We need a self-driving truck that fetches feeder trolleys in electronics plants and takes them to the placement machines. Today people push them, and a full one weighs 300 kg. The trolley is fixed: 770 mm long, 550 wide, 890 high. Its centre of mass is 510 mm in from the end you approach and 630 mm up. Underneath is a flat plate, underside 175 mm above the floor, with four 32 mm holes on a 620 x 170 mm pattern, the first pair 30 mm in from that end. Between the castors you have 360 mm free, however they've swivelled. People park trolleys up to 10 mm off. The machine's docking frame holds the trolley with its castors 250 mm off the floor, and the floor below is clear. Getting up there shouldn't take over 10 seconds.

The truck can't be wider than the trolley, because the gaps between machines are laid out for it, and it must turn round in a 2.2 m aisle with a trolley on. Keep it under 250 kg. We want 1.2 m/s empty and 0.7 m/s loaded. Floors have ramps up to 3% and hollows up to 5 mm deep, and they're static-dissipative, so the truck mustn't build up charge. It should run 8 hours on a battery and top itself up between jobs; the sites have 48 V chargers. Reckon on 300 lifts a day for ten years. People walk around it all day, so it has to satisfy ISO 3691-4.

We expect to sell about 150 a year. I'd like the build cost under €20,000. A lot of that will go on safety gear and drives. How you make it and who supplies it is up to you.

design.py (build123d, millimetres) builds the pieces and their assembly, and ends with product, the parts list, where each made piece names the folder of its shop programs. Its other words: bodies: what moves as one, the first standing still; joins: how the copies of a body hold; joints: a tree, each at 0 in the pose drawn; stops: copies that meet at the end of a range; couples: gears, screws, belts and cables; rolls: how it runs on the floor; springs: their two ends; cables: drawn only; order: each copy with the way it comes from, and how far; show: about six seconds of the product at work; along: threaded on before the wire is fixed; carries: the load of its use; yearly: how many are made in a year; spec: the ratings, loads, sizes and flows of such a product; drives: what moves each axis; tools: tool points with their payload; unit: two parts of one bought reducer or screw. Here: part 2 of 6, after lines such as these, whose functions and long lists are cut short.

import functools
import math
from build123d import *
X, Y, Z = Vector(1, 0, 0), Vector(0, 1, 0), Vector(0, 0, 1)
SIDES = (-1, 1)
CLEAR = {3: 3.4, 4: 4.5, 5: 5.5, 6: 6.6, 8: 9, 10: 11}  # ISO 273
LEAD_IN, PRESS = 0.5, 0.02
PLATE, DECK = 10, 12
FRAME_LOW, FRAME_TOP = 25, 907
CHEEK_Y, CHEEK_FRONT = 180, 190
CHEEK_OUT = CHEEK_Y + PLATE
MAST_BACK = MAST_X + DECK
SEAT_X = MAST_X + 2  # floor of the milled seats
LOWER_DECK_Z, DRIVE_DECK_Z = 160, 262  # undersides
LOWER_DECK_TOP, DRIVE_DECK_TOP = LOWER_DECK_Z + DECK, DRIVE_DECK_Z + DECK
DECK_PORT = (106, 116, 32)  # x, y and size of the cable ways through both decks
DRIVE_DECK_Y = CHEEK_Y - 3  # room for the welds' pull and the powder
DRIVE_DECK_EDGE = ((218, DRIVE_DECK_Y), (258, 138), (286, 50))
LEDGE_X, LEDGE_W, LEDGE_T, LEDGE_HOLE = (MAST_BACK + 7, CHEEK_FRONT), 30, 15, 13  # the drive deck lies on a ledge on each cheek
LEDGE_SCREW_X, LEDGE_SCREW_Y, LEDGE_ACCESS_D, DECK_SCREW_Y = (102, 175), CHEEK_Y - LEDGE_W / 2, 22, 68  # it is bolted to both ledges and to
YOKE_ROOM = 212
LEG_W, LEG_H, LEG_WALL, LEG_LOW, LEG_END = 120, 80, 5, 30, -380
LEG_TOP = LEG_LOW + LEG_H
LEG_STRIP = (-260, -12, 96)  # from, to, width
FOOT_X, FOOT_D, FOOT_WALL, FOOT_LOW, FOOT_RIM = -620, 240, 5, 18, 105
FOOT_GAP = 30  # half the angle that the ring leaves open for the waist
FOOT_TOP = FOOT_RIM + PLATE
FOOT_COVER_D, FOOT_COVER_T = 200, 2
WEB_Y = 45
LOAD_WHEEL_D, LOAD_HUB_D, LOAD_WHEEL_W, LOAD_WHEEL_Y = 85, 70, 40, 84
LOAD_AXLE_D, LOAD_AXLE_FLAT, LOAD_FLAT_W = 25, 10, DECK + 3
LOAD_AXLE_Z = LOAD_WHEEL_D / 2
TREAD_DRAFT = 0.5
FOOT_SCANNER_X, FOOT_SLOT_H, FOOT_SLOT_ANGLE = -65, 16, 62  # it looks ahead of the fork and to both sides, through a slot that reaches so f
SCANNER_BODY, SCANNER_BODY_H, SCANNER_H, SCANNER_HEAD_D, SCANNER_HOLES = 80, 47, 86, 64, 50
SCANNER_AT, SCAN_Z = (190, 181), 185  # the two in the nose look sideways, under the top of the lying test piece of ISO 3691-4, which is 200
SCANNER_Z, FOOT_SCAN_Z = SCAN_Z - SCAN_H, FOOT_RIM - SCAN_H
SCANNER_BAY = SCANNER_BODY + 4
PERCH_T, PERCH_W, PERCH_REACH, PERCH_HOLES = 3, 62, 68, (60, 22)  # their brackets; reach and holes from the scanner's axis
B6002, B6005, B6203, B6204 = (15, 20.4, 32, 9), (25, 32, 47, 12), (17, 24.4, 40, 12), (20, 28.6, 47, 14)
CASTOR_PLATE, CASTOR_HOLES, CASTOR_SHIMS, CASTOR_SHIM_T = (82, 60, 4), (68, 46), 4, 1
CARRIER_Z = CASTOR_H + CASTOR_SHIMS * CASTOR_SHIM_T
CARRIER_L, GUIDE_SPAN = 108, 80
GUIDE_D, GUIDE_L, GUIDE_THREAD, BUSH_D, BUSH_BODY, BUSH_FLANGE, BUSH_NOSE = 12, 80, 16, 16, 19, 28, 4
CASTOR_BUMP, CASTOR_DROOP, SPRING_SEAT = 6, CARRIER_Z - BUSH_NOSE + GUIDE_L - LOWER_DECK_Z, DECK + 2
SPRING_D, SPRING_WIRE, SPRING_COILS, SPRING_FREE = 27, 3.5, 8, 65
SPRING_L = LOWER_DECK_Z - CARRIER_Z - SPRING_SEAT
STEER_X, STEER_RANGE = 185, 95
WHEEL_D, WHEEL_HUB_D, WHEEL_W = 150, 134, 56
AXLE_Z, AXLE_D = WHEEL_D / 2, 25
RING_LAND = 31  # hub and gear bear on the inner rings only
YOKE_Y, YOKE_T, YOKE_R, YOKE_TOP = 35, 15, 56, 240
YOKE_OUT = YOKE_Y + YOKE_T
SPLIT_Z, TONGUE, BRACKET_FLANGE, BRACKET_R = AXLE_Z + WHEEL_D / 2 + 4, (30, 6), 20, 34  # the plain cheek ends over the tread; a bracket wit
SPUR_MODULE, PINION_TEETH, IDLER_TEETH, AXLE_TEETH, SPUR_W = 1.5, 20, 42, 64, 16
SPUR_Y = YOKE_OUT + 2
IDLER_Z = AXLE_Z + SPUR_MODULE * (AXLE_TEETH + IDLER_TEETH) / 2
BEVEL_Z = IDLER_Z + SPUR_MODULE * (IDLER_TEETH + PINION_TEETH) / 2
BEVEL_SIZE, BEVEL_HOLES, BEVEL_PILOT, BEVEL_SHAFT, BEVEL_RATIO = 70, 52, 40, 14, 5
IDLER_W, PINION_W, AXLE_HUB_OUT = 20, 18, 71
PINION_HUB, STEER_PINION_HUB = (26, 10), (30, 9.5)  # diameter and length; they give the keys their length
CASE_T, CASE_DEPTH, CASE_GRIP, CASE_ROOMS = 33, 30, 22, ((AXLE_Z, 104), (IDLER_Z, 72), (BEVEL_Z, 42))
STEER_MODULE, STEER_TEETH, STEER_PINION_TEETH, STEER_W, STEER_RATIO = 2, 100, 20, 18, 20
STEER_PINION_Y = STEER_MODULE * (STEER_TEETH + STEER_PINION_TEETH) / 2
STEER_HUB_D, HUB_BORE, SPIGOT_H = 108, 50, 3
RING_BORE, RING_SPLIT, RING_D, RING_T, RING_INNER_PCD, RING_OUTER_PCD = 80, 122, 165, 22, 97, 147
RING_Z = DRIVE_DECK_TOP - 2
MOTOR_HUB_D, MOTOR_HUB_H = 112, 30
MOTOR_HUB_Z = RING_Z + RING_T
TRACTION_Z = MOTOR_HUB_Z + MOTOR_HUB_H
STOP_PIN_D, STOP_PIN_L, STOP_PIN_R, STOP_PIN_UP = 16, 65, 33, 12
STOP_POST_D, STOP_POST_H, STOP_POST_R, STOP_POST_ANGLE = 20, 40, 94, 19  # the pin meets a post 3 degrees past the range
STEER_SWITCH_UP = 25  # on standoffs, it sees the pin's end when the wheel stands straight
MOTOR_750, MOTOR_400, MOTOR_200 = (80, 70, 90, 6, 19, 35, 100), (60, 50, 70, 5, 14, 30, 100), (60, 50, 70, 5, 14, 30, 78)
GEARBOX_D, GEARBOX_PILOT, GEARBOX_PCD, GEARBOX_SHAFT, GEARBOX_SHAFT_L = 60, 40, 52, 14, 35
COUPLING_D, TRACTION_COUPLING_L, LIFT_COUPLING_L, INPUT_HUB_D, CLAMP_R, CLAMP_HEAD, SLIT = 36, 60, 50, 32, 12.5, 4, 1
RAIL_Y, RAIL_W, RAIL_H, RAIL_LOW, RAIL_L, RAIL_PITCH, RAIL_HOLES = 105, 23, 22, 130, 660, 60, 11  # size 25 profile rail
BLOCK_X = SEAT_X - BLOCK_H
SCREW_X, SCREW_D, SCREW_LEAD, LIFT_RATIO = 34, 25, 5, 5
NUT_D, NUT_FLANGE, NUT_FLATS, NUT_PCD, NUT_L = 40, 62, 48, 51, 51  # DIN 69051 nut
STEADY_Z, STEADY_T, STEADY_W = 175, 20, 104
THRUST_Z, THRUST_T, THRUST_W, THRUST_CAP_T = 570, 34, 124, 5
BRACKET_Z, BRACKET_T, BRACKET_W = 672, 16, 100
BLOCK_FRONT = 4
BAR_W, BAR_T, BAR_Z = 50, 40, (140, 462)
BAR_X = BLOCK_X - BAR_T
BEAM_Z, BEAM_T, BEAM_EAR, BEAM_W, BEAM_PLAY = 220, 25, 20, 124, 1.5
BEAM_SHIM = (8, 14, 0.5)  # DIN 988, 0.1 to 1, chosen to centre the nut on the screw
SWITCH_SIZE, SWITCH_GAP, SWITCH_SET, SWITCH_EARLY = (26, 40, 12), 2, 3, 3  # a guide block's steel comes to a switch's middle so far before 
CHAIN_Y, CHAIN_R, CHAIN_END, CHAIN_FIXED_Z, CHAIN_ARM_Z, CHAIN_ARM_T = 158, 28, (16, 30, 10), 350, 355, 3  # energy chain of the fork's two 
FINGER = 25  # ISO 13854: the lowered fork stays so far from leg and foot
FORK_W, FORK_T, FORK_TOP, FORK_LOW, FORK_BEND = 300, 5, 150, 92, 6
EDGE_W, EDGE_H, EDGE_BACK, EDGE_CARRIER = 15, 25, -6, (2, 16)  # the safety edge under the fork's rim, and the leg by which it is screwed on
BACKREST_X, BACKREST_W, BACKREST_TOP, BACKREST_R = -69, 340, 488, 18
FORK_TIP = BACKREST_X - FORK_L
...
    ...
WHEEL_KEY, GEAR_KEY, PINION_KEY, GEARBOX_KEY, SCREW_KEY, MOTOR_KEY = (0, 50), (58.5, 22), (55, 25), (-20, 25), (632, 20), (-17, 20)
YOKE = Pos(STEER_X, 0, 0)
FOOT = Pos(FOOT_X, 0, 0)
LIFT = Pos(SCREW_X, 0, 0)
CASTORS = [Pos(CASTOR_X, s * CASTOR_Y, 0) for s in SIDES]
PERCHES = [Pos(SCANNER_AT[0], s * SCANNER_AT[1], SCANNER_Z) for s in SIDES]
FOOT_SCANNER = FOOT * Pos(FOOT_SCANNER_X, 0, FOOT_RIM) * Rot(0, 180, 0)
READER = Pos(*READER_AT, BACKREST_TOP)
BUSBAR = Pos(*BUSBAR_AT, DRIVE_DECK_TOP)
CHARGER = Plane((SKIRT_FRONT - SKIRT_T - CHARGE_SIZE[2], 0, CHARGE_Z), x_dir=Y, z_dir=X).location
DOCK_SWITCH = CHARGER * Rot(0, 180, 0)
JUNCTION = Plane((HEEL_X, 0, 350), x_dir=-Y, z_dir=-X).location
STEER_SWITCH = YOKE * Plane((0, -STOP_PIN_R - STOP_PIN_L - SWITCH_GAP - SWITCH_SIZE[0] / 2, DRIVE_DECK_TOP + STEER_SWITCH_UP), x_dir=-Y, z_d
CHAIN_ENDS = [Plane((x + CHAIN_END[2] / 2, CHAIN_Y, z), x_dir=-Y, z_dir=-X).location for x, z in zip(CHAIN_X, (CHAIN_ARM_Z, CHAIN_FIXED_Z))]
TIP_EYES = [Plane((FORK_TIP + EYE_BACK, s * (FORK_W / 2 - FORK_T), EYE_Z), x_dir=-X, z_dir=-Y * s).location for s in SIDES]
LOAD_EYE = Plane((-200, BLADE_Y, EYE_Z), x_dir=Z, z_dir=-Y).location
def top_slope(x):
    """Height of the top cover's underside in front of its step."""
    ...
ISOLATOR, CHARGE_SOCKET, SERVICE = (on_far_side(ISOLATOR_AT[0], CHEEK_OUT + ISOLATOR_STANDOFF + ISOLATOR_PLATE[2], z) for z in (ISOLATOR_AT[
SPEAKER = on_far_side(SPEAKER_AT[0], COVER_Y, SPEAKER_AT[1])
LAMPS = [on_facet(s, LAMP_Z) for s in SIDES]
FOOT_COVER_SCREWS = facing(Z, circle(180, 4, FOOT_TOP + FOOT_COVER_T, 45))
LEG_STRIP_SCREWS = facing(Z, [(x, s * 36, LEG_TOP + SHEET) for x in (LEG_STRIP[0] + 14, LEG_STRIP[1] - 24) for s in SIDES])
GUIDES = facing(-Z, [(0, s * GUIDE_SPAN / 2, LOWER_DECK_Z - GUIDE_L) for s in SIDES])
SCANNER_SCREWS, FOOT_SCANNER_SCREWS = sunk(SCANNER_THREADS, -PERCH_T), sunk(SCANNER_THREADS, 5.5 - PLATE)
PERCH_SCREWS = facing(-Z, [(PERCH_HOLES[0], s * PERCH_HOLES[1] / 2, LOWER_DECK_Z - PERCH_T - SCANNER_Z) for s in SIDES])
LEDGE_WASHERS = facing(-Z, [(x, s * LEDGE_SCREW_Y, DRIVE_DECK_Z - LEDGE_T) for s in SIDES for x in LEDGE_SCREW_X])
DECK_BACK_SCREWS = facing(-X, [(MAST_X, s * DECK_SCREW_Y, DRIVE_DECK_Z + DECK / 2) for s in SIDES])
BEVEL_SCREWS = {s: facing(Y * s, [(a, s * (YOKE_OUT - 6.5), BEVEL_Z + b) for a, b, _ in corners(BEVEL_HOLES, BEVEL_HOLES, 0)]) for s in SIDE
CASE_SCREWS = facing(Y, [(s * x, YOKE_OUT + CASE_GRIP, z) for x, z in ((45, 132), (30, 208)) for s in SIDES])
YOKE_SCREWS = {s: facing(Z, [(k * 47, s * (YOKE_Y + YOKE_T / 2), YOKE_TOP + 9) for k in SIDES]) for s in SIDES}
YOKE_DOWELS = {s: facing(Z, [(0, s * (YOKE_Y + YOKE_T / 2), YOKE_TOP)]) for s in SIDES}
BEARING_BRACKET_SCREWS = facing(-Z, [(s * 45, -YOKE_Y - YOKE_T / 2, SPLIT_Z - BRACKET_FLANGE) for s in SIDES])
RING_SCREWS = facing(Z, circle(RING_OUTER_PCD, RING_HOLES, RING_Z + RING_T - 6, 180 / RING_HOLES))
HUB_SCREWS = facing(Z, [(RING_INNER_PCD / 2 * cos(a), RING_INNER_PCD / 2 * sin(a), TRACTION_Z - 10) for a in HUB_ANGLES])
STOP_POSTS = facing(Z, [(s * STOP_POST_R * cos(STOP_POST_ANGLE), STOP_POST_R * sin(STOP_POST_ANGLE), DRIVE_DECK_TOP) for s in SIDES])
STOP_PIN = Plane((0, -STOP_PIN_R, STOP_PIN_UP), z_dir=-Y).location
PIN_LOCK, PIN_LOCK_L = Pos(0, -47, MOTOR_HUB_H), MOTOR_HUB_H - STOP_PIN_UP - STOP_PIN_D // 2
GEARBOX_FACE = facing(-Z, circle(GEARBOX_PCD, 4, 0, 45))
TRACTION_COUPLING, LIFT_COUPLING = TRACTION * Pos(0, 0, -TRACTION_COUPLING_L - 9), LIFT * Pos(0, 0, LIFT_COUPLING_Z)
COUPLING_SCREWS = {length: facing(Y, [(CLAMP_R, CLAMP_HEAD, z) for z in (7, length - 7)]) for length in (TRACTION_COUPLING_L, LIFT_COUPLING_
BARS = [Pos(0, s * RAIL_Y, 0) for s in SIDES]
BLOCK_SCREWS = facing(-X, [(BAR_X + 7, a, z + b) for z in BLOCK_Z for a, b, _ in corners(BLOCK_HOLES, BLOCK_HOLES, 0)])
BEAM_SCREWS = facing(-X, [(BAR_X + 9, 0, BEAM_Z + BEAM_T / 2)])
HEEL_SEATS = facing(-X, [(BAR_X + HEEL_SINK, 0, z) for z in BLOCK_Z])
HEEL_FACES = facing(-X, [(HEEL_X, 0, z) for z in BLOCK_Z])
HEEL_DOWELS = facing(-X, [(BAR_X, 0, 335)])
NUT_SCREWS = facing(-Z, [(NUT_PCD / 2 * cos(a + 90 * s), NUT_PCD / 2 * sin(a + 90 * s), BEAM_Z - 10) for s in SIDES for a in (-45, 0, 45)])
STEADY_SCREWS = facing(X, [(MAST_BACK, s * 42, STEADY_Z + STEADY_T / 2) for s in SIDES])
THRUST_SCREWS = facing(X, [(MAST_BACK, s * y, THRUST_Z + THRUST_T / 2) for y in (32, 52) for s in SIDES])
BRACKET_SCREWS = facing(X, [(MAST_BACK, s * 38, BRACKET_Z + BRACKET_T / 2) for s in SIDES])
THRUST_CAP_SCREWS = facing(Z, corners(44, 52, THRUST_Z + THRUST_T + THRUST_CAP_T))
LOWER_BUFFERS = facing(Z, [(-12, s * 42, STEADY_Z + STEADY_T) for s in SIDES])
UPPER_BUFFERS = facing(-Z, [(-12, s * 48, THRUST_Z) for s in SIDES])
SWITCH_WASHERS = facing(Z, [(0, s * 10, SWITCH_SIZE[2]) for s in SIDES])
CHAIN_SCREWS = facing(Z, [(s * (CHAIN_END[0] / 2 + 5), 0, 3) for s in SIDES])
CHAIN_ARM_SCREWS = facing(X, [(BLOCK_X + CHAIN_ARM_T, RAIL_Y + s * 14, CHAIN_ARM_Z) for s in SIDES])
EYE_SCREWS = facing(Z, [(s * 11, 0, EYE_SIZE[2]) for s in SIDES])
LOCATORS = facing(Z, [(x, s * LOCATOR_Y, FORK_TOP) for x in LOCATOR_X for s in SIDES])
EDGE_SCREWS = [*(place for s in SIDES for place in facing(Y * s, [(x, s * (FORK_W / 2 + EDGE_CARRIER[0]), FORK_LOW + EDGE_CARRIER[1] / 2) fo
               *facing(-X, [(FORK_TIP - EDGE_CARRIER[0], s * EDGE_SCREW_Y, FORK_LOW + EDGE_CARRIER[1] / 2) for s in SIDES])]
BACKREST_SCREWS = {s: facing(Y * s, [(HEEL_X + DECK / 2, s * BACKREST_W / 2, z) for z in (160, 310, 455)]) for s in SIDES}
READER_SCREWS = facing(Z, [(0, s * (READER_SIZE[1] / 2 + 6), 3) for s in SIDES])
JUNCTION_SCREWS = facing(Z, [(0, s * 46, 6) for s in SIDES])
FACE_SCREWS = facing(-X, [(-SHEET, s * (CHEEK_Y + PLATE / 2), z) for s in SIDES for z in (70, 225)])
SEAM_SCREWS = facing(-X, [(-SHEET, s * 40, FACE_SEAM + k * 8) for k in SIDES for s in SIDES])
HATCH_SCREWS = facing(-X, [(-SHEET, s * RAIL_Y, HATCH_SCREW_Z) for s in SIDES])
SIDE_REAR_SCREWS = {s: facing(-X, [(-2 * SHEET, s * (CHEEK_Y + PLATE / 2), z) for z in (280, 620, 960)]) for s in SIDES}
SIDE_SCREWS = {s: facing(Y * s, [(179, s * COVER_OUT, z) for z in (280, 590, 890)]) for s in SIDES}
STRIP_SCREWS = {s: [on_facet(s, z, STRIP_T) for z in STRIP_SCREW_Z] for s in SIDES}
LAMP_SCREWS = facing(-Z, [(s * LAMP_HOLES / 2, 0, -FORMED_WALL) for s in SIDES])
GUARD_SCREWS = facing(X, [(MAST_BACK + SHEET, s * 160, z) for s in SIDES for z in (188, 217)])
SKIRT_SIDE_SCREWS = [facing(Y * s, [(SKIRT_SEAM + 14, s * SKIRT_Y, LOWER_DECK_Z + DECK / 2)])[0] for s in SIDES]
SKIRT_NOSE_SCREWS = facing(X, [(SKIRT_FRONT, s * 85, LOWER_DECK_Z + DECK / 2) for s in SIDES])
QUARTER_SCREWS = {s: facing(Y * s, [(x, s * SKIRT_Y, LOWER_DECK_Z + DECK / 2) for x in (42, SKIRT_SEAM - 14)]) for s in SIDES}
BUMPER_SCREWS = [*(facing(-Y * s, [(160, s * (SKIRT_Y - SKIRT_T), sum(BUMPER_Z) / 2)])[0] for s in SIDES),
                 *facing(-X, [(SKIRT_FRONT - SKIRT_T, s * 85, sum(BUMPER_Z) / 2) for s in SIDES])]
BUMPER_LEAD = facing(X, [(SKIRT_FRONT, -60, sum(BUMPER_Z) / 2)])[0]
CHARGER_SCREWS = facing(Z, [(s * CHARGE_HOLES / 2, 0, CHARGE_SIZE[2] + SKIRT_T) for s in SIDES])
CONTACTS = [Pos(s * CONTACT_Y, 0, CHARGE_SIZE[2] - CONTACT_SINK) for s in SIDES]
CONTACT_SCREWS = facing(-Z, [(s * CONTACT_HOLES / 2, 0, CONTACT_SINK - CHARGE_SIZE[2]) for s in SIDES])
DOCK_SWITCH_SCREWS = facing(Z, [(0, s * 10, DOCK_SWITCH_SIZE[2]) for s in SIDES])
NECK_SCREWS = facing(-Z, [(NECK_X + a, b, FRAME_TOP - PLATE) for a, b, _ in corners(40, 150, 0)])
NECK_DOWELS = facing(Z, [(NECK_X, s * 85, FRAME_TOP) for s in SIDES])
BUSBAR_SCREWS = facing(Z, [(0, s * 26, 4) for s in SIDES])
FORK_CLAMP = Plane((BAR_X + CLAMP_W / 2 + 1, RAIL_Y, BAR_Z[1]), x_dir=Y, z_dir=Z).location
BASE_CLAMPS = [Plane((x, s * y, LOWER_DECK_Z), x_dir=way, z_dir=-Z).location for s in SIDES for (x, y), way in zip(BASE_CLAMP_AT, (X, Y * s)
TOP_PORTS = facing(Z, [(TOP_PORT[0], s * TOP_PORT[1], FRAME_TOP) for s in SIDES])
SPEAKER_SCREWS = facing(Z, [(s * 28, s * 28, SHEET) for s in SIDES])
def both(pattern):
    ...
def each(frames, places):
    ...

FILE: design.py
def make_foot_ring():
    with BuildPart() as ring:
        revolve(oblong(Plane.XZ.rotated((0, 0, FOOT_GAP)), (FOOT_D / 2 - FOOT_WALL, FOOT_D / 2), (FOOT_LOW, FOOT_RIM)), Axis.Z, 360 - 2 * FOOT_GAP)
        revolve(oblong(Plane.XZ.rotated((0, 0, 180 - FOOT_SLOT_ANGLE)), (FOOT_D / 2 - 2 * FOOT_WALL, FOOT_D / 2 + FOOT_WALL), around(FOOT_SCAN_Z, FOOT_SLOT_H)), Axis.Z, 2 * FOOT_SLOT_ANGLE, mode=CUT)
    return ring.part


def make_foot_lid():
    with BuildPart() as lid:
        disc(FOOT_D - FOOT_WALL, (FOOT_RIM, FOOT_TOP))
        for s in SIDES:
            extrude(oblong(level(FOOT_RIM), (-30, 30), around(s * (LOAD_WHEEL_Y - 3), 30), 12), PLATE, dir=Z, mode=CUT)  # to clear the wheels of swarf
        drill(sunk(FOOT_COVER_SCREWS, FOOT_COVER_T), 4, PLATE)
        counterbore(within(FOOT.inverse() * FOOT_SCANNER, FOOT_SCANNER_SCREWS), 5, 5.5, PLATE)
    return lid.part


def make_foot_web():
    """The load axle's flats bear in its slot."""
    slot, seat_z, low = LOAD_AXLE_D / 2 + 0.15, LOAD_AXLE_Z + LOAD_AXLE_FLAT, LOAD_AXLE_Z - LOAD_AXLE_FLAT
    with BuildPart() as web:
        extrude(outline(side(-DECK / 2), [(-92, FOOT_RIM), (-92, 80, 5), (-30, low, 5), (-slot, low, bevel(1)), (-slot, seat_z, 1), (slot, seat_z, 1), (slot, low, bevel(1)),
                                          (30, low, 5), (90, 55, 5), (90, FOOT_RIM)]), DECK, dir=Y)
        tap(facing(-Z, [(0, 0, seat_z)]), 6, 12)
    return web.part


def deck_ports(z):
    return facing(Z, [(DECK_PORT[0], s * DECK_PORT[1], z) for s in SIDES])


def make_lower_deck():
    """Carries skirt and castors; the safety scanners stand in its two bays."""
    rear, y = SKIRT_T + 2, SKIRT_Y - SKIRT_T
    with BuildPart() as deck:
        extrude(outline(level(LOWER_DECK_Z), mirrored([(MAST_BACK, CHEEK_OUT), (rear, CHEEK_OUT), (rear, y, SKIRT_REAR_R - SKIRT_T + SKIRT_RELIEF),
                                                       (SKIRT_FRONT - SKIRT_T, y, SKIRT_R - SKIRT_T + SKIRT_RELIEF)])), DECK, dir=Z)
        disc(YOKE_ROOM, (LOWER_DECK_Z, LOWER_DECK_TOP), CUT, (STEER_X, 0))
        block((MAST_BACK, STEER_X), (-60, 60), (LOWER_DECK_Z, LOWER_DECK_TOP), CUT)
        (back, front), floor = around(SCANNER_AT[0], SCANNER_BAY), SCANNER_AT[1] - SCANNER_BAY / 2
        for s in SIDES:  # the bay's rear corner leads the skirt on
            extrude(outline(level(LOWER_DECK_Z), [(back, s * floor, 10), (front, s * floor, 10), (front, s * y), (back - 10, s * y), (back, s * (y - 4))]), DECK, dir=Z, mode=CUT)
        drill(deck_ports(LOWER_DECK_TOP), DECK_PORT[2], DECK)
        drill(facing(Z, [(LEDGE_SCREW_X[0], s * LEDGE_SCREW_Y, LOWER_DECK_TOP) for s in SIDES]), LEDGE_ACCESS_D, DECK)
        drill(sunk(each(PERCHES, PERCH_SCREWS), PERCH_T), 5, DECK)
        drill(BASE_CLAMPS, 4, DECK)
        drill(sunk(each(CASTORS, GUIDES), GUIDE_L), 10, DECK)
        tap(sunk(SKIRT_SIDE_SCREWS + SKIRT_NOSE_SCREWS + both(QUARTER_SCREWS), SKIRT_T), 5, 12)
    return deck.part


def make_scanner_bracket():
    """Hangs under the lower deck, and slides in from the side with its scanner."""
    web, top = SCANNER_BODY / 2 + 1.5 * PERCH_T, LOWER_DECK_Z - SCANNER_Z - PERCH_T / 2
    tail = -SCANNER_HOLES / 2 - 8
    with BuildPart() as bracket:
        extrude(folded(side(-PERCH_W / 2), [(tail, -PERCH_T / 2), (web, -PERCH_T / 2, PERCH_T), (web, top, PERCH_T), (PERCH_REACH, top)], PERCH_T), PERCH_W, dir=Y)
        extrude(outline(level(-PERCH_T), mirrored([(tail, PERCH_W / 2, 4), (PERCH_REACH, PERCH_W / 2, bevel(12))])), top + 2 * PERCH_T, dir=Z, mode=KEEP)
        drill(SCANNER_SCREWS + PERCH_SCREWS, CLEAR[5], PERCH_T)
    return bracket.part


def make_drive_deck():
    """About the steering axis; the slewing ring and the steering gearbox sit in bored seats. It slides in on the ledges, clear of both cheeks, and is bolted, so that no weld warps them."""
    top, box = facing(Z, [(0, 0, DRIVE_DECK_TOP)]), Pos(0, STEER_PINION_Y, DRIVE_DECK_TOP)
    with BuildPart() as deck:
        edge = [(MAST_BACK, DRIVE_DECK_Y, bevel(7)), *((x, y, 15) for x, y in DRIVE_DECK_EDGE)]
        extrude(outline(level(DRIVE_DECK_Z), mirrored([(p[0] - STEER_X, *p[1:]) for p in edge])), DECK, dir=Z)
        drill(top, RING_SPLIT + 4, DECK)
        seat(top, RING_D + 0.15, DRIVE_DECK_TOP - RING_Z)
        seat([box], GEARBOX_PILOT, DECK)
        counterbore(within(box, sunk(GEARBOX_FACE, -6.5)), 5, DECK - 6.5, 6.5)
        drill(RING_SCREWS, 5, RING_T + DECK)
        drill(STOP_POSTS, 8, DECK)
        drill(within(YOKE.inverse(), deck_ports(DRIVE_DECK_TOP)), DECK_PORT[2], DECK)
        drill(within(YOKE.inverse(), within(BUSBAR, sunk(BUSBAR_SCREWS, 4)) + within(STEER_SWITCH, sunk(SWITCH_WASHERS, SWITCH_SIZE[2] + STEER_SWITCH_UP))), 4, DECK)
        drill(within(YOKE.inverse(), sunk(LEDGE_WASHERS, LEDGE_T)), 10, DECK)
        tap(within(YOKE.inverse(), sunk(DECK_BACK_SCREWS, DECK)), 6, 17)
    return deck.part


NECK_WAY = (around(NECK_X, 54), (-58, 58))  # cable way into the neck


def make_top_plate():
    with BuildPart() as plate:
        extrude(outline(level(FRAME_TOP - PLATE), mirrored([(MAST_BACK, CHEEK_Y), (SEAM_X, CHEEK_Y, 5)])), PLATE, dir=Z)
        extrude(oblong(level(FRAME_TOP), *NECK_WAY, 12), PLATE, dir=-Z, mode=CUT)
        drill(TOP_PORTS, TOP_PORT[2], PLATE)
        drill(NECK_SCREWS, CLEAR[8], PLATE)
        seat(NECK_DOWELS, 6 - PRESS, PLATE)
    return plate.part


def make_leg_strip():
    """Tread strip on the leg."""
    with BuildPart() as strip:
        extrude(oblong(level(LEG_TOP), LEG_STRIP[:2], around(0, LEG_STRIP[2]), 6), SHEET, dir=Z)
        drill(LEG_STRIP_SCREWS, CLEAR[4], SHEET)
    return strip.part


def make_foot_cover():
    with BuildPart() as cover:
        disc(FOOT_COVER_D, (FOOT_TOP, FOOT_TOP + FOOT_COVER_T))
        drill(FOOT_COVER_SCREWS, CLEAR[4], FOOT_COVER_T)
    return cover.part


# Load wheels and castors

def make_load_axle():
    shoulder, tip, journal = LOAD_WHEEL_Y - LOAD_WHEEL_W / 2, LOAD_WHEEL_Y + LOAD_WHEEL_W / 2 - 0.5, B6204[0] / 2
    with BuildPart() as axle:
        turned(mirrored([(0, tip), (journal, tip, bevel()), (journal, shoulder), (LOAD_AXLE_D / 2, shoulder, bevel())]))
        for s in SIDES:
            for k in SIDES:
                block(around(0, LOAD_AXLE_D), (k * LOAD_AXLE_FLAT, k * LOAD_AXLE_D), around(s * (WEB_Y + DECK / 2), LOAD_FLAT_W), CUT)
            drill(facing(Y, [(0, LOAD_AXLE_FLAT, s * (WEB_Y + DECK / 2))]), 7.5, 2 * LOAD_AXLE_FLAT)  # with play for the welded webs
            tap(facing(Z * s, [(0, 0, s * tip)]), 8, 16)
    return axle.part


def make_load_hub():
    half, seat_r, depth = LOAD_WHEEL_W / 2, (B6204[2] - PRESS) / 2, B6204[3]
    with BuildPart() as hub:
        turned(mirrored([(19, half - depth), (seat_r, half - depth), (seat_r, half, bevel()), (LOAD_HUB_D / 2, half)]))
    return hub.part


def tyre(outside, hub, width):
    """Polyurethane tread, cast on its hub; it falls to each side for draft."""
    with BuildPart() as tread:
        edge = outside / 2 - width / 2 * tan(TREAD_DRAFT)
        turned([(hub / 2, -width / 2), (edge, -width / 2, 3), (outside / 2, 0), (edge, width / 2, 3), (hub / 2, width / 2)])
    return tread.part


def make_load_tyre():
    return tyre(LOAD_WHEEL_D, LOAD_HUB_D, LOAD_WHEEL_W)


def sleeve(outside, bore, length):
    with BuildPart() as part:
        turned([(bore / 2, 0), (outside / 2, 0, bevel(0.3)), (outside / 2, length, bevel(0.3)), (bore / 2, length)])
    return part.part


def make_load_spacer():
    return sleeve(26, B6204[0] + 0.25, LOAD_WHEEL_W - 2 * B6204[3])


def make_castor_carrier():
    with BuildPart() as carrier:
        extrude(oblong(level(CARRIER_Z), around(0, CASTOR_PLATE[0]), around(0, CARRIER_L), 12), DECK, dir=Z)
        seat(facing(Z, [(0, p.position.Y, CARRIER_Z + DECK) for p in GUIDES]), BUSH_D, DECK)
        drill(facing(-Z, corners(*CASTOR_HOLES, CARRIER_Z)), 6, DECK)
    return carrier.part


def make_castor_shim():
    with BuildPart() as shim:
        extrude(oblong(level(0), around(0, CASTOR_PLATE[0]), around(0, CASTOR_PLATE[1]), 6), CASTOR_SHIM_T, dir=Z)
        drill(facing(-Z, corners(*CASTOR_HOLES, 0)), CLEAR[6], CASTOR_SHIM_T)
    return shim.part


def make_guide_bush():
    """Slides on the shoulder screw: its top is the castor's bump stop, and its nose meets the screw's head. The spring stands on its flange and keeps it in."""
    bore, shank, top = GUIDE_D / 2 + 0.15, BUSH_D / 2 + 0.04, SPRING_SEAT + SPRING_L - CASTOR_BUMP
    with BuildPart() as bush:
        turned([(bore, -BUSH_NOSE), (shank, -BUSH_NOSE, bevel()), (shank, DECK), (BUSH_FLANGE / 2, DECK), (BUSH_FLANGE / 2, SPRING_SEAT), (BUSH_BODY / 2, SPRING_SEAT), (BUSH_BODY / 2, top, bevel()), (bore, top)])
    return bush.part


def make_castor_spring():
    with BuildPart() as spring:
        disc(SPRING_D, (0, SPRING_L))
        disc(SPRING_D - 2 * SPRING_WIRE, (0, SPRING_L), CUT)
    return spring.part

# Steered drive wheel. Round pieces have their axis along z, with z = 0 in the wheel's middle plane.

def inside_cheek(hand, z):
    return facing(-Y * hand, [(0, hand * YOKE_Y, z)])


def axle_seat(hand):
    drill(inside_cheek(hand, AXLE_Z), 41, YOKE_T)
    seat(inside_cheek(hand, AXLE_Z), B6005[2] - PRESS, B6005[3])


def yoke_cheek(hand, foot):
    """The plate with what holds the bevel gearbox and the steering gear; foot is the lower end of its outline."""
    extrude(outline(side(hand * YOKE_Y), [(-YOKE_R, YOKE_TOP), *foot, (YOKE_R, YOKE_TOP)]), YOKE_T, dir=Y * hand)
    seat(inside_cheek(hand, BEVEL_Z), BEVEL_PILOT, YOKE_T)
    counterbore(BEVEL_SCREWS[hand], 6, 6.5, YOKE_T)
    tap(sunk(YOKE_SCREWS[hand], 9), 8, 18)
    seat(YOKE_DOWELS[hand], 6 - PRESS, 10, point=True)


def make_gear_cheek():
    with BuildPart() as cheek:
        yoke_cheek(1, [(s * YOKE_R, AXLE_Z - YOKE_R, YOKE_R) for s in SIDES])
        axle_seat(1)
        seat(facing(Y, [(0, YOKE_OUT, IDLER_Z)]), B6002[0], YOKE_T)
        drill(sunk(CASE_SCREWS, CASE_GRIP), 5, YOKE_T)
    return cheek.part


GROOVE = (TONGUE[0] + 0.06, TONGUE[1] + 1)


def make_plain_cheek():
    with BuildPart() as cheek:
        yoke_cheek(-1, [(s * YOKE_R, SPLIT_Z) for s in SIDES])
        block(around(0, GROOVE[0]), (-YOKE_OUT, -YOKE_Y), (SPLIT_Z, SPLIT_Z + GROOVE[1]), CUT)
        tap(sunk(BEARING_BRACKET_SCREWS, BRACKET_FLANGE), 8, 18)
    return cheek.part


def make_bearing_bracket():
    """For a new wheel the truck is jacked under the leg's root, the skirt's nose is taken off and the yoke is steered across.
    Once its two screws and the axle's are out, the bracket slides off the axle with its bearing, and the wheel follows under the plain cheek and the lower deck."""
    under = SPLIT_Z - BRACKET_FLANGE
    half = [(TONGUE[0] / 2, SPLIT_Z + TONGUE[1]), (TONGUE[0] / 2, SPLIT_Z), (YOKE_R, SPLIT_Z), (YOKE_R, under, 2), (BRACKET_R, under, 4), (BRACKET_R, AXLE_Z - BRACKET_R, BRACKET_R)]
    with BuildPart() as bracket:
        extrude(outline(side(-YOKE_Y), [*half, *((-p[0], *p[1:]) for p in reversed(half))]), YOKE_T, dir=-Y)
        axle_seat(-1)
        drill(BEARING_BRACKET_SCREWS, CLEAR[8], BRACKET_FLANGE)
    return bracket.part


CASE_OUTLINE = [(-38, 228, 10), (-YOKE_R, 140, 40), (-YOKE_R, AXLE_Z - YOKE_R, YOKE_R), (YOKE_R, AXLE_Z - YOKE_R, YOKE_R), (YOKE_R, 140, 40), (38, 228, 10)]


def make_gear_case():
    """Keeps the grease on the spur gears."""
    with BuildPart() as case:
        extrude(outline(side(YOKE_OUT), CASE_OUTLINE), CASE_T, dir=Y)
        for z, d in CASE_ROOMS:
            drill(facing(-Y, [(0, YOKE_OUT, z)]), d, CASE_DEPTH)
        counterbore(CASE_SCREWS, 5, CASE_T - CASE_GRIP, CASE_T)
    return case.part


AXLE_BEARING_OUT = YOKE_Y + B6005[3]
AXLE_ENDS = (0.5 - AXLE_BEARING_OUT, AXLE_HUB_OUT)


def make_drive_axle():
    """The gear's washer seats on one end; the screw in the other draws bearings, wheel and gear against it."""
    with BuildPart() as axle:
        turned([(0, AXLE_ENDS[0]), *((AXLE_D / 2, z, bevel()) for z in AXLE_ENDS), (0, AXLE_ENDS[1])])
        key_seat(AXLE_D, *WHEEL_KEY)
        for s, z in zip(SIDES, AXLE_ENDS):
            key_seat(AXLE_D, *GEAR_KEY, s)
            tap(facing(Z * s, [(0, 0, z)]), 10, 20)
    return axle.part


def make_drive_hub():
    with BuildPart() as hub:
        turned(mirrored([(AXLE_D / 2, YOKE_Y, bevel()), (RING_LAND / 2, YOKE_Y), (RING_LAND / 2, WHEEL_W / 2), (WHEEL_HUB_D / 2, WHEEL_W / 2)]))
        keyway(AXLE_D, (-YOKE_Y, YOKE_Y))
        drill(facing(Z, circle(82, 6, WHEEL_W / 2, 30)), 24, WHEEL_W)
    return hub.part


def make_drive_tyre():
    return tyre(WHEEL_D, WHEEL_HUB_D, WHEEL_W)


def make_axle_gear():
    with BuildPart() as gear:
        extrude(gear_outline(SPUR_Y, SPUR_MODULE, AXLE_TEETH), SPUR_W, dir=Z)
        disc(RING_LAND, (AXLE_BEARING_OUT, SPUR_Y))
        disc(40, (SPUR_Y + SPUR_W, AXLE_HUB_OUT))
        seat(facing(-Z, [(0, 0, AXLE_BEARING_OUT)]), AXLE_D, AXLE_HUB_OUT - AXLE_BEARING_OUT)
        for s in SIDES:
            keyway(AXLE_D, (AXLE_BEARING_OUT, AXLE_HUB_OUT), s)
    return gear.part


IDLER_Y = YOKE_OUT + 1


def make_idler_gear():
    with BuildPart() as gear:
        extrude(gear_outline(IDLER_Y, SPUR_MODULE, IDLER_TEETH), IDLER_W, dir=Z)
        disc(28, (IDLER_Y, IDLER_Y + IDLER_W), CUT)
        seat(facing(-Z, [(0, 0, IDLER_Y)]) + facing(Z, [(0, 0, IDLER_Y + IDLER_W)]), B6002[2] - PRESS, B6002[3])
    return gear.part


def make_idler_pin():
    """Pressed into the cheek, and drawn against its collar by a screw."""
    r, foot, tip = B6002[0] / 2, YOKE_Y + 0.5, IDLER_Y + IDLER_W - 0.5
    with BuildPart() as pin:
        turned([(0, foot), (r + 0.02, foot, bevel()), (r + 0.02, YOKE_OUT), (10, YOKE_OUT), (10, IDLER_Y), (r, IDLER_Y), (r, tip, bevel()), (0, tip)])
        tap(facing(Z, [(0, 0, tip)]) + facing(-Z, [(0, 0, foot)]), 6, 12)
    return pin.part


def pinion(module, teeth, bore, z, width, hub, shaft_from):
    """Its hub stands on the side from which the shaft comes."""
    face = z + width * (shaft_from > 0)
    mouth = face + shaft_from * hub[1]
    with BuildPart() as gear:
        extrude(gear_outline(z, module, teeth), width, dir=Z)
        disc(hub[0], (face, mouth))
        seat(facing(Z * shaft_from, [(0, 0, mouth)]), bore, width + hub[1])
        keyway(bore, (mouth, mouth - shaft_from * (width + hub[1])))
    return gear.part


STEER_PINION_W, STEER_PINION_Z = 21, -GEARBOX_SHAFT_L - 0.5


def make_drive_pinion():
    return pinion(SPUR_MODULE, PINION_TEETH, BEVEL_SHAFT, IDLER_Y, PINION_W, PINION_HUB, -1)


def make_steering_pinion():
    return pinion(STEER_MODULE, STEER_PINION_TEETH, GEARBOX_SHAFT, STEER_PINION_Z, STEER_PINION_W, STEER_PINION_HUB, 1)


def make_steering_gear():
    """Is the yoke's top plate as well; its spigot centres in the slewing ring, and its bore centres the bevel gearbox's input under the motor."""
    with BuildPart() as gear:
        extrude(gear_outline(YOKE_TOP, STEER_MODULE, STEER_TEETH), STEER_W, dir=Z)
        turned([(0, YOKE_TOP + STEER_W), (STEER_HUB_D / 2, YOKE_TOP + STEER_W), (STEER_HUB_D / 2, RING_Z, bevel()), (RING_BORE / 2 - 0.02, RING_Z), (RING_BORE / 2 - 0.02, RING_Z + SPIGOT_H, bevel()), (0, RING_Z + SPIGOT_H)])
        seat(facing(-Z, [(0, 0, YOKE_TOP)]), HUB_BORE, RING_Z + SPIGOT_H - YOKE_TOP)
        counterbore(both(YOKE_SCREWS), 8, STEER_W - 9, 9)
        dowel_hole(facing(-Z, [p.position for p in both(YOKE_DOWELS)]), 6, 10, point=True)
        tap(sunk(HUB_SCREWS, TRACTION_Z - 10 - RING_Z), 5, 10)
    return gear.part


COUPLING_KEY_Z = (TRACTION_COUPLING * COUPLING_SCREWS[TRACTION_COUPLING_L][1]).position.Z - MOTOR_HUB_Z


def make_motor_hub():
    """Clamps the slewing ring's inner race and centres the traction motor."""
    spigot, pilot = RING_BORE / 2 - 0.02, MOTOR_750[1] / 2
    with BuildPart() as hub:
        turned([(HUB_BORE / 2, -SPIGOT_H), (spigot, -SPIGOT_H, bevel()), (spigot, 0), (MOTOR_HUB_D / 2, 0, bevel()), (MOTOR_HUB_D / 2, MOTOR_HUB_H, bevel()),
                (pilot, MOTOR_HUB_H, bevel()), (pilot, MOTOR_HUB_H - 4), (HUB_BORE / 2, MOTOR_HUB_H - 4)])
        counterbore(sunk(HUB_SCREWS, MOTOR_HUB_Z), 5, 10, MOTOR_HUB_H - 10)
        tap(facing(Z, circle(MOTOR_750[2], 4, MOTOR_HUB_H, 45)), 6, 14)
        drill([STOP_PIN * Pos(0, 0, MOTOR_HUB_D / 2 - STOP_PIN_R)], STOP_PIN_D - PRESS, MOTOR_HUB_D / 2 - STOP_PIN_R + 1, point=True)
        drill([PIN_LOCK], 5, MOTOR_HUB_H - STOP_PIN_UP)
        drill(within(Rot(0, 0, 15), facing(Y, [(CLAMP_R, MOTOR_HUB_D / 2, COUPLING_KEY_Z)])), 5, MOTOR_HUB_D / 2)  # for the key that tightens the coupling
    return hub.part


def make_stop_post():
    return sleeve(STOP_POST_D, 8.5, STOP_POST_H)


# Lift. The screw's blocks are built about the screw's axis.

def screw_block(z, thickness, width, front=BLOCK_FRONT):
    return outline(level(z), mirrored([(SEAT_X - SCREW_X, width / 2), (front - SCREW_X, width / 2, bevel(6))]))


def from_behind(screws):
    return within(LIFT.inverse(), sunk(screws, MAST_BACK - SEAT_X))


def make_steady_block():
    top = facing(Z, [(0, 0, STEADY_Z + STEADY_T)])
    with BuildPart() as part:
        extrude(screw_block(STEADY_Z, STEADY_T, STEADY_W), STEADY_T, dir=Z)
        drill(top, 32, STEADY_T)
        seat(top, B6203[2], B6203[3] + 2)
        tap(from_behind(STEADY_SCREWS), 8, 17)
        tap(LOWER_BUFFERS, 6, 10)
    return part.part


def make_thrust_block():
    top = facing(Z, [(0, 0, THRUST_Z + THRUST_T)])
    with BuildPart() as part:
        extrude(screw_block(THRUST_Z, THRUST_T, THRUST_W, 0), THRUST_T, dir=Z)
        drill(top, 38, THRUST_T)
        seat(top, B6204[2], 2 * B6204[3])
        tap(from_behind(THRUST_SCREWS), 8, 17)
        tap(sunk(THRUST_CAP_SCREWS, THRUST_CAP_T), 4, 9)
        tap(UPPER_BUFFERS, 6, 10)
        tap(within(LIFT.inverse(), sunk(SEAM_SCREWS, SHEET)), 4, 10)
    return part.part


def make_thrust_cap():
    z = THRUST_Z + THRUST_T
    with BuildPart() as cap:
        extrude(oblong(level(z), (-29, 29), (-34, 34), 6), THRUST_CAP_T, dir=Z)
        disc(38, (z, z + THRUST_CAP_T), CUT)
        drill(THRUST_CAP_SCREWS, CLEAR[4], THRUST_CAP_T)
    return cap.part


def make_motor_bracket():
    top = Pos(0, 0, BRACKET_Z + BRACKET_T)
    with BuildPart() as part:
        extrude(screw_block(BRACKET_Z, BRACKET_T, BRACKET_W), BRACKET_T, dir=Z)
        seat([top], GEARBOX_PILOT, BRACKET_T)
        drill(within(top, sunk(GEARBOX_FACE, -BRACKET_T)), CLEAR[5], BRACKET_T)
        tap(from_behind(BRACKET_SCREWS), 8, 17)
    return part.part


def make_nut_beam():
    """Sits on the ball nut's flange; its ears are keyed into the carriage bars."""
    ear, reach = BLOCK_X - SCREW_X, RAIL_Y + BAR_W / 2
    with BuildPart() as beam:
        extrude(outline(level(BEAM_Z), mirrored([(BLOCK_FRONT - SCREW_X, BEAM_W / 2 - 10, 10), (ear - BEAM_EAR, BEAM_W / 2 + 6, 10), (ear - BEAM_EAR, reach), (ear, reach),
                                                 (ear, BEAM_W / 2 + 12, 10), (30, 36, 10)])), BEAM_T, dir=Z)
        seat(facing(-Z, [(0, 0, BEAM_Z)]), NUT_D, BEAM_T)
        tap(sunk(NUT_SCREWS, 10), 6, 17)
        drill(facing(-X, [(ear - BEAM_EAR, s * RAIL_Y, BEAM_Z + BEAM_T / 2) for s in SIDES]), 8, BEAM_EAR)
    return beam.part


def make_carriage_bar():
    with BuildPart() as bar:
        block((BAR_X, BLOCK_X), around(0, BAR_W), BAR_Z)
        block((BLOCK_X - BEAM_EAR - BEAM_SHIM[2], BLOCK_X), around(0, BAR_W), (BEAM_Z - BEAM_PLAY, BEAM_Z + BEAM_T), CUT)
        counterbore(BLOCK_SCREWS, 6, 7, BAR_T)
        counterbore(BEAM_SCREWS, 8, 9, BAR_T - BEAM_EAR)
        drill(sunk(HEEL_SEATS, -HEEL_SINK), BALL_WASHER[1] + 2, HEEL_SINK)
        tap(HEEL_SEATS, 12, 20)
        seat(HEEL_DOWELS, HEEL_DOWEL_D - PRESS, 16, point=True)
        tap(within(BARS[1].inverse(), [FORK_CLAMP, *sunk(CHAIN_ARM_SCREWS, CHAIN_ARM_T)]), 4, 9)
    return bar.part


def make_chain_arm():
    """Reaches from the back of the far carriage bar to the energy chain."""
    back, front, web = BLOCK_X + CHAIN_ARM_T / 2, CHAIN_ENDS[0].position.X + CHAIN_ARM_T / 2, RAIL_Y + BAR_W / 2 + 1.5 * CHAIN_ARM_T
    with BuildPart() as arm:
        extrude(folded(level(CHAIN_ARM_Z - CHAIN_END[1] / 2), [(back, RAIL_Y - 22), (back, web, CHAIN_ARM_T), (front, web, CHAIN_ARM_T), (front, CHEEK_Y - 3)], CHAIN_ARM_T), CHAIN_END[1], dir=Z)
        drill(CHAIN_ARM_SCREWS, CLEAR[4], CHAIN_ARM_T)
        drill(within(CHAIN_ENDS[0], sunk(CHAIN_SCREWS, 3)), 4, CHAIN_ARM_T)
    return arm.part


# Fork: one weldment, with the backrest over its heel

def make_heel_plate():
    """Nothing is cut once the fork is welded. It stands clear of the carriage bars on four ball washers, with four more under the screws' heads, so that its warp doesn't reach the guide blocks;
    it hangs on the dowels, in a hole and a slot, while the screws are set."""
    half, notch, over = BACKREST_W / 2 - SHEET, LEG_W / 2 + FINGER, FORK_TOP - 2 * FORK_T
    near, far = (place.position for place in each(BARS, HEEL_DOWELS))
    with BuildPart() as heel:
        extrude(outline(end(HEEL_X), [(-half, HEEL_TOP), (-half, FORK_LOW, 5), (-notch, FORK_LOW, 5), (-notch, over, 10), (notch, over, 10),
                                      (notch, FORK_LOW, 5), (half, FORK_LOW, 5), (half, HEEL_TOP), (RAIL_Y + 14, HEEL_TOP), (RAIL_Y + 14, FORK_CABLE_Z - 9, 6),
                                      (RAIL_Y - 14, FORK_CABLE_Z - 9, 6), (RAIL_Y - 14, HEEL_TOP)]), DECK, dir=X)
        extrude(oblong(end(HEEL_X), (-72, 72), (190, 285), 20), DECK, dir=X, mode=CUT)
        drill(each(BARS, HEEL_FACES), HEEL_HOLE, DECK)
        drill(facing(-X, [(HEEL_X, near.Y, near.Z)]), HEEL_DOWEL_D + 0.5, DECK)
        extrude(oblong(end(HEEL_X), around(far.Y, HEEL_SLOT), around(far.Z, HEEL_DOWEL_D + 0.5), HEEL_DOWEL_D / 2 + 0.25), DECK, dir=X, mode=CUT)
        drill(within(JUNCTION, sunk(JUNCTION_SCREWS, 6)), 4, DECK)
        tap(sunk(both(BACKREST_SCREWS), SHEET), 4, 10)
    return heel.part


def make_fork_blade():
    """L-shaped rib under the deck, about its inner face; it ends a finger's room short of the foot.
    Its knee rises to the deck's top over a bevel, whose weld is dressed flush, and sweeps into the upright in one radius that no seam crosses."""
    under = FORK_TOP - FORK_T
    with BuildPart() as blade:
        extrude(outline(side(0), [(HEEL_X, FORK_LOW), (-300, FORK_LOW, 100), (BLADE_END, under - 25, 5), (BLADE_END, under), (KNEE_X, under), (KNEE_X + FORK_T, FORK_TOP),
                                  (BLADE_FRONT, FORK_TOP, BLADE_R), (BLADE_FRONT, 225, 100), (HEEL_X - 12, BLADE_TOP, 4), (HEEL_X, BLADE_TOP)]), BLADE_T, dir=Y)
        drill(within(Pos(0, -BLADE_Y, 0) * LOAD_EYE, sunk(EYE_SCREWS, EYE_SIZE[2])), 3, BLADE_T)
    return blade.part


def make_fork_deck():
    """Its tongue runs on between the blades and is welded to the heel, so that the fork is a full section where its moment is greatest.
    The cut-outs for the blades' knees run right through the bends."""
    y, z, root, relief = (FORK_W - FORK_T) / 2, FORK_TOP - FORK_T / 2, BACKREST_X - 0.5, FORK_T / 2
    with BuildPart() as deck:
        extrude(folded(end(root), [(-y, FORK_LOW), (-y, z, FORK_BEND), (y, z, FORK_BEND), (y, FORK_LOW)], FORK_T), root - FORK_TIP - FORK_T, dir=-X)
        extrude(oblong(level(FORK_TOP), (root, HEEL_X), around(0, 2 * FORK_TONGUE_Y)), FORK_T, dir=-Z)
        for s in SIDES:
            extrude(oblong(side(s * FORK_TONGUE_Y), (KNEE_X, HEEL_X), around(FORK_TOP, 2 * (FORK_T + FORK_BEND + relief)), relief), FORK_W / 2, dir=Y * s, mode=CUT)
        drill(LOCATORS, CLEAR[5], FORK_T)
        drill(facing(Z, [(*LOAD_EYE_PORT, FORK_TOP)]), READER_PORT_D, FORK_T)
        drill(facing(Z, [(LOAD_EYE.position.X, BLADE_Y - EYE_SIZE[2] / 2 - 2, FORK_TOP)]), 14, FORK_T)  # the load sensor looks through
        drill(sunk(each(TIP_EYES, EYE_SCREWS), EYE_SIZE[2]), 3, FORK_T)
        drill(sunk(EDGE_SCREWS[:-2], EDGE_CARRIER[0]), 4, FORK_T)
    return deck.part


def make_fork_tip():
    """Closes the deck's channel and carries the safety edge across it."""
    half, corner = FORK_W / 2, FORK_BEND + FORK_T
    with BuildPart() as tip:
        extrude(outline(end(FORK_TIP), [(-half, FORK_LOW), (half, FORK_LOW), (half, FORK_TOP, corner), (-half, FORK_TOP, corner)]), FORK_T, dir=X)
        for eye in TIP_EYES:
            extrude(oblong(end(FORK_TIP), around((eye * Pos(0, 0, EYE_SIZE[2] / 2)).position.Y, EYE_WINDOW[0]), around(EYE_Z, EYE_WINDOW[1]), EYE_WINDOW[0] / 2), FORK_T, dir=X, mode=CUT)
        drill(sunk(EDGE_SCREWS[-2:], EDGE_CARRIER[0]), 4, FORK_T)
    return tip.part


def make_backrest_cap():
    half = BACKREST_W / 2 - SHEET
    with BuildPart() as cap:
        extrude(outline(level(HEEL_TOP), mirrored([(HEEL_X + DECK, half), (BACKREST_X + SHEET + 0.3, half, BACKREST_R)])), BACKREST_TOP - HEEL_TOP, dir=Z)
        drill(within(READER, sunk(READER_SCREWS, 3)), 4, BACKREST_TOP - HEEL_TOP)
        drill(facing(Z, [(*READER_PORT, BACKREST_TOP)]), READER_PORT_D, BACKREST_TOP - HEEL_TOP)
    return cap.part


def make_backrest():
    x, y = BACKREST_X + SHEET / 2, (BACKREST_W - SHEET) / 2
    with BuildPart() as cover:
        extrude(folded(level(FORK_LOW), [(-6, -y), (x, -y, BACKREST_R), (x, y, BACKREST_R), (-6, y)], SHEET), BACKREST_TOP - FORK_LOW, dir=Z)
        block((BACKREST_X, BACKREST_X + SHEET), around(0, FORK_W - 8), (FORK_LOW, FORK_TOP + 1), CUT)
        for s in SIDES:
            extrude(oblong(end(BACKREST_X), (s * (BLADE_Y - KNEE_ROOM[0]), s * (BLADE_Y + BLADE_T + KNEE_ROOM[1])), (FORK_LOW, FORK_TOP + BLADE_R), 2), SHEET, dir=X, mode=CUT)
        drill(both(BACKREST_SCREWS), CLEAR[4], SHEET)
    return cover.part


def make_locator():
    """Cone that centres the trolley on the deck."""
    with BuildPart() as cone:
        turned([(0, 0), (LOCATOR_D / 2, 0), (LOCATOR_D / 2, 3), (LOCATOR_TIP / 2, LOCATOR_H, bevel(1)), (0, LOCATOR_H)])
        tap(facing(-Z, [(0, 0, 0)]), 5, 6)
    return cone.part


# Skirt and covers

def make_skirt():
    """The nose: open at the rear, it springs over the lower deck from the front, and its slots take up what the rolls leave."""
    x, y = SKIRT_FRONT - SKIRT_T / 2, SKIRT_Y - SKIRT_T / 2
    with BuildPart() as skirt:
        extrude(folded(level(SKIRT_Z[0]), mirrored([(SKIRT_SEAM + SKIRT_GAP / 2, y), (x, y, SKIRT_R - SKIRT_T)]), SKIRT_T), SKIRT_Z[1] - SKIRT_Z[0], dir=Z)
        extrude(oblong(end(SKIRT_FRONT), around(0, CHARGE_WINDOW[0]), around(CHARGE_Z, CHARGE_WINDOW[1]), 15), SKIRT_T, dir=-X, mode=CUT)
        for s, place in zip(SIDES, SKIRT_SIDE_SCREWS):
            extrude(oblong(side(s * SKIRT_Y), around(place.position.X, SKIRT_SLOT), around(place.position.Z, CLEAR[5]), CLEAR[5] / 2), SKIRT_T, dir=-Y * s, mode=CUT)
        drill(SKIRT_NOSE_SCREWS + within(CHARGER, CHARGER_SCREWS), CLEAR[5], SKIRT_T)
        drill(BUMPER_SCREWS, CLEAR[4], SKIRT_T)
        drill([BUMPER_LEAD], BUMPER_PORT_D, SKIRT_T)
    return skirt.part


def skirt_quarter(hand):
    """From the seam round the rear corner to the cheek."""
    rear, y = SKIRT_T / 2, hand * (SKIRT_Y - SKIRT_T / 2)
    with BuildPart() as quarter:
        extrude(folded(level(SKIRT_Z[0]), [(rear, hand * (CHEEK_OUT + 2)), (rear, y, SKIRT_REAR_R - SKIRT_T), (SKIRT_SEAM - SKIRT_GAP / 2, y)], SKIRT_T), SKIRT_Z[1] - SKIRT_Z[0], dir=Z)
        drill(QUARTER_SCREWS[hand], CLEAR[5], SKIRT_T)
    return quarter.part


def make_near_skirt():
    return skirt_quarter(-1)


def make_far_skirt():
    return skirt_quarter(1)


def make_charging_block():
    """Insulates the two charging contacts."""
    length, height, thickness = CHARGE_SIZE
    with BuildPart() as part:
        extrude(oblong(level(0), around(0, length), around(0, height), 8), thickness, dir=Z)
        drill(sunk(CONTACTS, -CONTACT_SINK), CONTACT_D + 0.4, CONTACT_SINK)
        drill(CONTACTS, CONTACT_STUD[0] + 0.5, thickness - CONTACT_SINK)
        drill(each(CONTACTS, CONTACT_SCREWS), CLEAR[3], thickness - CONTACT_SINK)
        drill(sunk(CHARGER_SCREWS, SKIRT_T), CLEAR[5], thickness)
        drill(within(CHARGER.inverse() * DOCK_SWITCH, sunk(DOCK_SWITCH_SCREWS, DOCK_SWITCH_SIZE[2])), 3, thickness)
    return part.part


def make_charging_contact():
    """Pad and stud are one piece. The lug is screwed straight onto the stud, so that the current passes no steel and its joint holds no plastic.."""
    stud, length = CONTACT_STUD
    with BuildPart() as pad:
        turned([(0, -length), (stud / 2, -length, bevel(0.3)), (stud / 2, 0), (CONTACT_D / 2, 0), (CONTACT_D / 2, CONTACT_T, bevel(1)), (0, CONTACT_T)])
        tap(facing(-Z, [(0, 0, -length)]), 5, 8)
        drill(sunk(CONTACT_SCREWS, CHARGE_SIZE[2] - CONTACT_SINK), 3, CONTACT_T)
    return pad.part

def make_slot_guard():
    """Closes the scanners' slot round the steering gear; it stays behind their heads, out of their fields."""
    top = COVER_LOW + 8
    with BuildPart() as guard:
        extrude(folded(level(SKIRT_Z[1]), mirrored([GUARD_PATH[0], *((x, y, 2) for x, y in GUARD_PATH[1:])]), SHEET), top - SKIRT_Z[1], dir=Z)
        block((MAST_BACK, MAST_BACK + 6), (-CHEEK_Y, CHEEK_Y), (GUARD_FLANGE_TOP, top), CUT)  # its flanges pass under the ledges
        drill(GUARD_SCREWS, CLEAR[4], SHEET)
    return guard.part


FACE_TOP = TOP_Z - TOP_T - 0.3


def make_face_cover():
    """The carriage bars run in its two slots; the hatch lies flush in its upper middle."""
    wide, narrow, notch = COVER_Y - COVER_R - 1, CHEEK_OUT + 3, LEG_W / 2 + 8
    with BuildPart() as cover:
        half = [(notch, LEG_TOP + 8, 8), (notch, FRAME_LOW), (narrow, FRAME_LOW, 3), (narrow, COVER_LOW), (wide, COVER_LOW), (wide, FACE_TOP)]
        extrude(outline(end(0), [*half, *((-p[0], *p[1:]) for p in reversed(half))]), SHEET, dir=-X)
        for s in SIDES:
            extrude(oblong(end(0), around(s * RAIL_Y, SLOT_W), (SLOT_Z[0], TOP_Z + 10), 4), SHEET, dir=-X, mode=CUT)
        block((-SHEET, 0), (-RAIL_Y, RAIL_Y), (FACE_SEAM - HATCH_GAP, TOP_Z), CUT)
        extrude(oblong(end(0), around(0, HATCH_TONGUE[0] + 2 * HATCH_GAP), (HATCH_TONGUE[1] - HATCH_GAP, TOP_Z), 8), SHEET, dir=-X, mode=CUT)
        drill(FACE_SCREWS + SEAM_SCREWS[:2] + sunk(both(SIDE_REAR_SCREWS), SHEET), CLEAR[4], SHEET)
    return cover.part


def make_lift_cover():
    """Hatch: with four screws it comes off over the lowered fork, and lays open the lift's drive and, behind its tongue, the screw for greasing.."""
    tongue, body, wing = HATCH_TONGUE[0] / 2, RAIL_Y - SLOT_W / 2, RAIL_Y + SLOT_W / 2 - HATCH_GAP
    half = [(tongue, HATCH_TONGUE[1], 8), (tongue, FACE_SEAM), (body, FACE_SEAM), (body, SLOT_Z[1], 4), (wing, SLOT_Z[1]), (wing, FACE_TOP)]
    with BuildPart() as cover:
        extrude(outline(end(0), [*half, *((-p[0], *p[1:]) for p in reversed(half))]), SHEET, dir=-X)
        drill(SEAM_SCREWS[2:] + HATCH_SCREWS, CLEAR[4], SHEET)
    return cover.part


FLANGE_TOP = STRIP_Z[1] - 8


def side_cover(hand):
    """Wraps the rear corner; its front flange carries the front cover."""
    y, rear, top = hand * (COVER_Y + SHEET / 2), -1.5 * SHEET, TOP_Z - TOP_T - 0.3
    bend_x = SEAM_X - (FORMED_WALL + SHEET / 2 * (1 - cos(FACET_ANGLE))) / sin(FACET_ANGLE)
    lip, relief = 62, bend_x - 5
    with BuildPart() as cover:
        extrude(folded(level(COVER_LOW), [(rear, hand * (CHEEK_Y - 3)), (rear, y, COVER_R), (bend_x, y, 2), (bend_x + lip * cos(FACET_ANGLE), y - hand * lip * sin(FACET_ANGLE))], SHEET), top - COVER_LOW, dir=Z)
        block((relief, NOSE_X), (0, hand * SKIRT_Y), (FLANGE_TOP, top), CUT)
        block((relief, SEAM_X - 0.5), (hand * COVER_Y, hand * COVER_OUT), (FLANGE_TOP + 2, top))
        step = TOP_STEP_X - TOP_T - 0.3
        extrude(outline(side(0), [(step - 10, top + 1), (step - 10, top), (step, top, 3), (step, top_slope(step) - 0.3, 3), (SEAM_X, top_slope(SEAM_X) - 0.3), (SEAM_X, top + 1)]), SKIRT_Y, dir=Y * hand, mode=CUT)
        drill(SIDE_REAR_SCREWS[hand] + SIDE_SCREWS[hand], CLEAR[4], SHEET)
        drill(sunk(STRIP_SCREWS[hand], STRIP_T + FORMED_WALL), 6.4, SHEET)  # for clinch nuts
        if hand > 0:
            drill(sunk([ISOLATOR], -10), 51, 10)  # it comes off over knob and socket
            drill(sunk([CHARGE_SOCKET], -10), 31, 10)
            drill(within(SPEAKER, SPEAKER_SCREWS), CLEAR[4], SHEET)
            drill(within(SPEAKER, facing(Z, [(0, 0, SHEET), *circle(20, 6, SHEET), *circle(40, 12, SHEET)])), 6, SHEET)
    return cover.part


def make_near_cover():
    return side_cover(-1)


def make_far_cover():
    return side_cover(1)


FACET_END = Vector(SEAM_X + FACET_W * cos(FACET_ANGLE), COVER_OUT - FACET_W * sin(FACET_ANGLE))
NOSE_R = (FACET_END.Y ** 2 + (NOSE_X - FACET_END.X) ** 2) / (2 * (NOSE_X - FACET_END.X))
HAND_HOLE = facing(X, [(NOSE_X, 0, HAND_HOLE_Z)])


def front_body(inset, low):
    """Two corner facets, the bowed nose between them and the sloping shoulder, as a solid that starts behind the seam."""
    back = SEAM_X - 20
    facet = lambda x: COVER_OUT - (x - SEAM_X) * tan(FACET_ANGLE) - inset / cos(FACET_ANGLE)
    slope = lambda x: SHOULDER_Z - (x - SEAM_X) * tan(SHOULDER_ANGLE) - inset / cos(SHOULDER_ANGLE)
    with BuildPart() as body:
        extrude(outline(level(low), mirrored([(back, facet(back)), (NOSE_X + 10, facet(NOSE_X + 10))])), TOP_Z - low, dir=Z)
        disc(2 * (NOSE_R - inset), (low, TOP_Z), KEEP, (NOSE_X - NOSE_R, 0))
        extrude(outline(side(-300), [(back, low), (NOSE_X + 10, low), (NOSE_X + 10, slope(NOSE_X + 10)), (back, slope(back))]), 600, dir=Y, mode=KEEP)
        fillet([e for e in body.edges() if e.center().X > back + 1 and e.center().Z > low + 1], SHOULDER_R - inset)
    return body.part


VENT_Y, VENT_Z, VENT_SIZE = range(-50, 51, 20), 365, (8, 80)


def make_front_cover():
    outside, inside = front_body(0, COVER_LOW), front_body(FORMED_WALL, COVER_LOW - 1)
    with BuildPart() as cover:
        add(outside)
        add(inside, mode=CUT)
        block((0, SEAM_X), (-300, 300), (0, TOP_Z), CUT)
        drill(sunk(both(STRIP_SCREWS), STRIP_T), 6, FORMED_WALL)
        drill(each(LAMPS, LAMP_SCREWS), CLEAR[3], FORMED_WALL)
        drill(LAMPS, 18, FORMED_WALL)
        drill(HAND_HOLE, HAND_HOLE_D, 15)
        for y in VENT_Y:
            extrude(oblong(end(NOSE_X), around(y, VENT_SIZE[0]), around(VENT_Z, VENT_SIZE[1]), VENT_SIZE[0] / 2), 15, dir=-X, mode=CUT)
    return cover.part


def make_corner_strip():
    with BuildPart() as strip:
        extrude(oblong(level(0), around(0, STRIP_W), STRIP_Z, 5), STRIP_T, dir=Z)
        drill(facing(Z, [(0, z, STRIP_T) for z in STRIP_SCREW_Z]), CLEAR[5], STRIP_T)
    return strip.part


LAMP_ROOM, LAMP_BED, LAMP_R = (48, 44, 7), (LAMP_BOARD[0] + 0.6, LAMP_BOARD[1] + 0.6), 4


def make_lamp_lens():
    """Hollow behind, with a step for its board."""
    width, height, depth = LAMP_SIZE
    with BuildPart() as lens:
        extrude(oblong(level(0), around(0, width), around(0, height), 6), depth, dir=Z)
        extrude(oblong(level(0), around(0, LAMP_BED[0]), around(0, LAMP_BED[1]), LAMP_R), BOARD_T, dir=Z, mode=CUT)
        extrude(oblong(level(0), around(0, LAMP_ROOM[0]), around(0, LAMP_ROOM[1]), LAMP_R), LAMP_ROOM[2], dir=Z, mode=CUT)
        drill(sunk(LAMP_SCREWS, FORMED_WALL), 3, depth)
    return lens.part
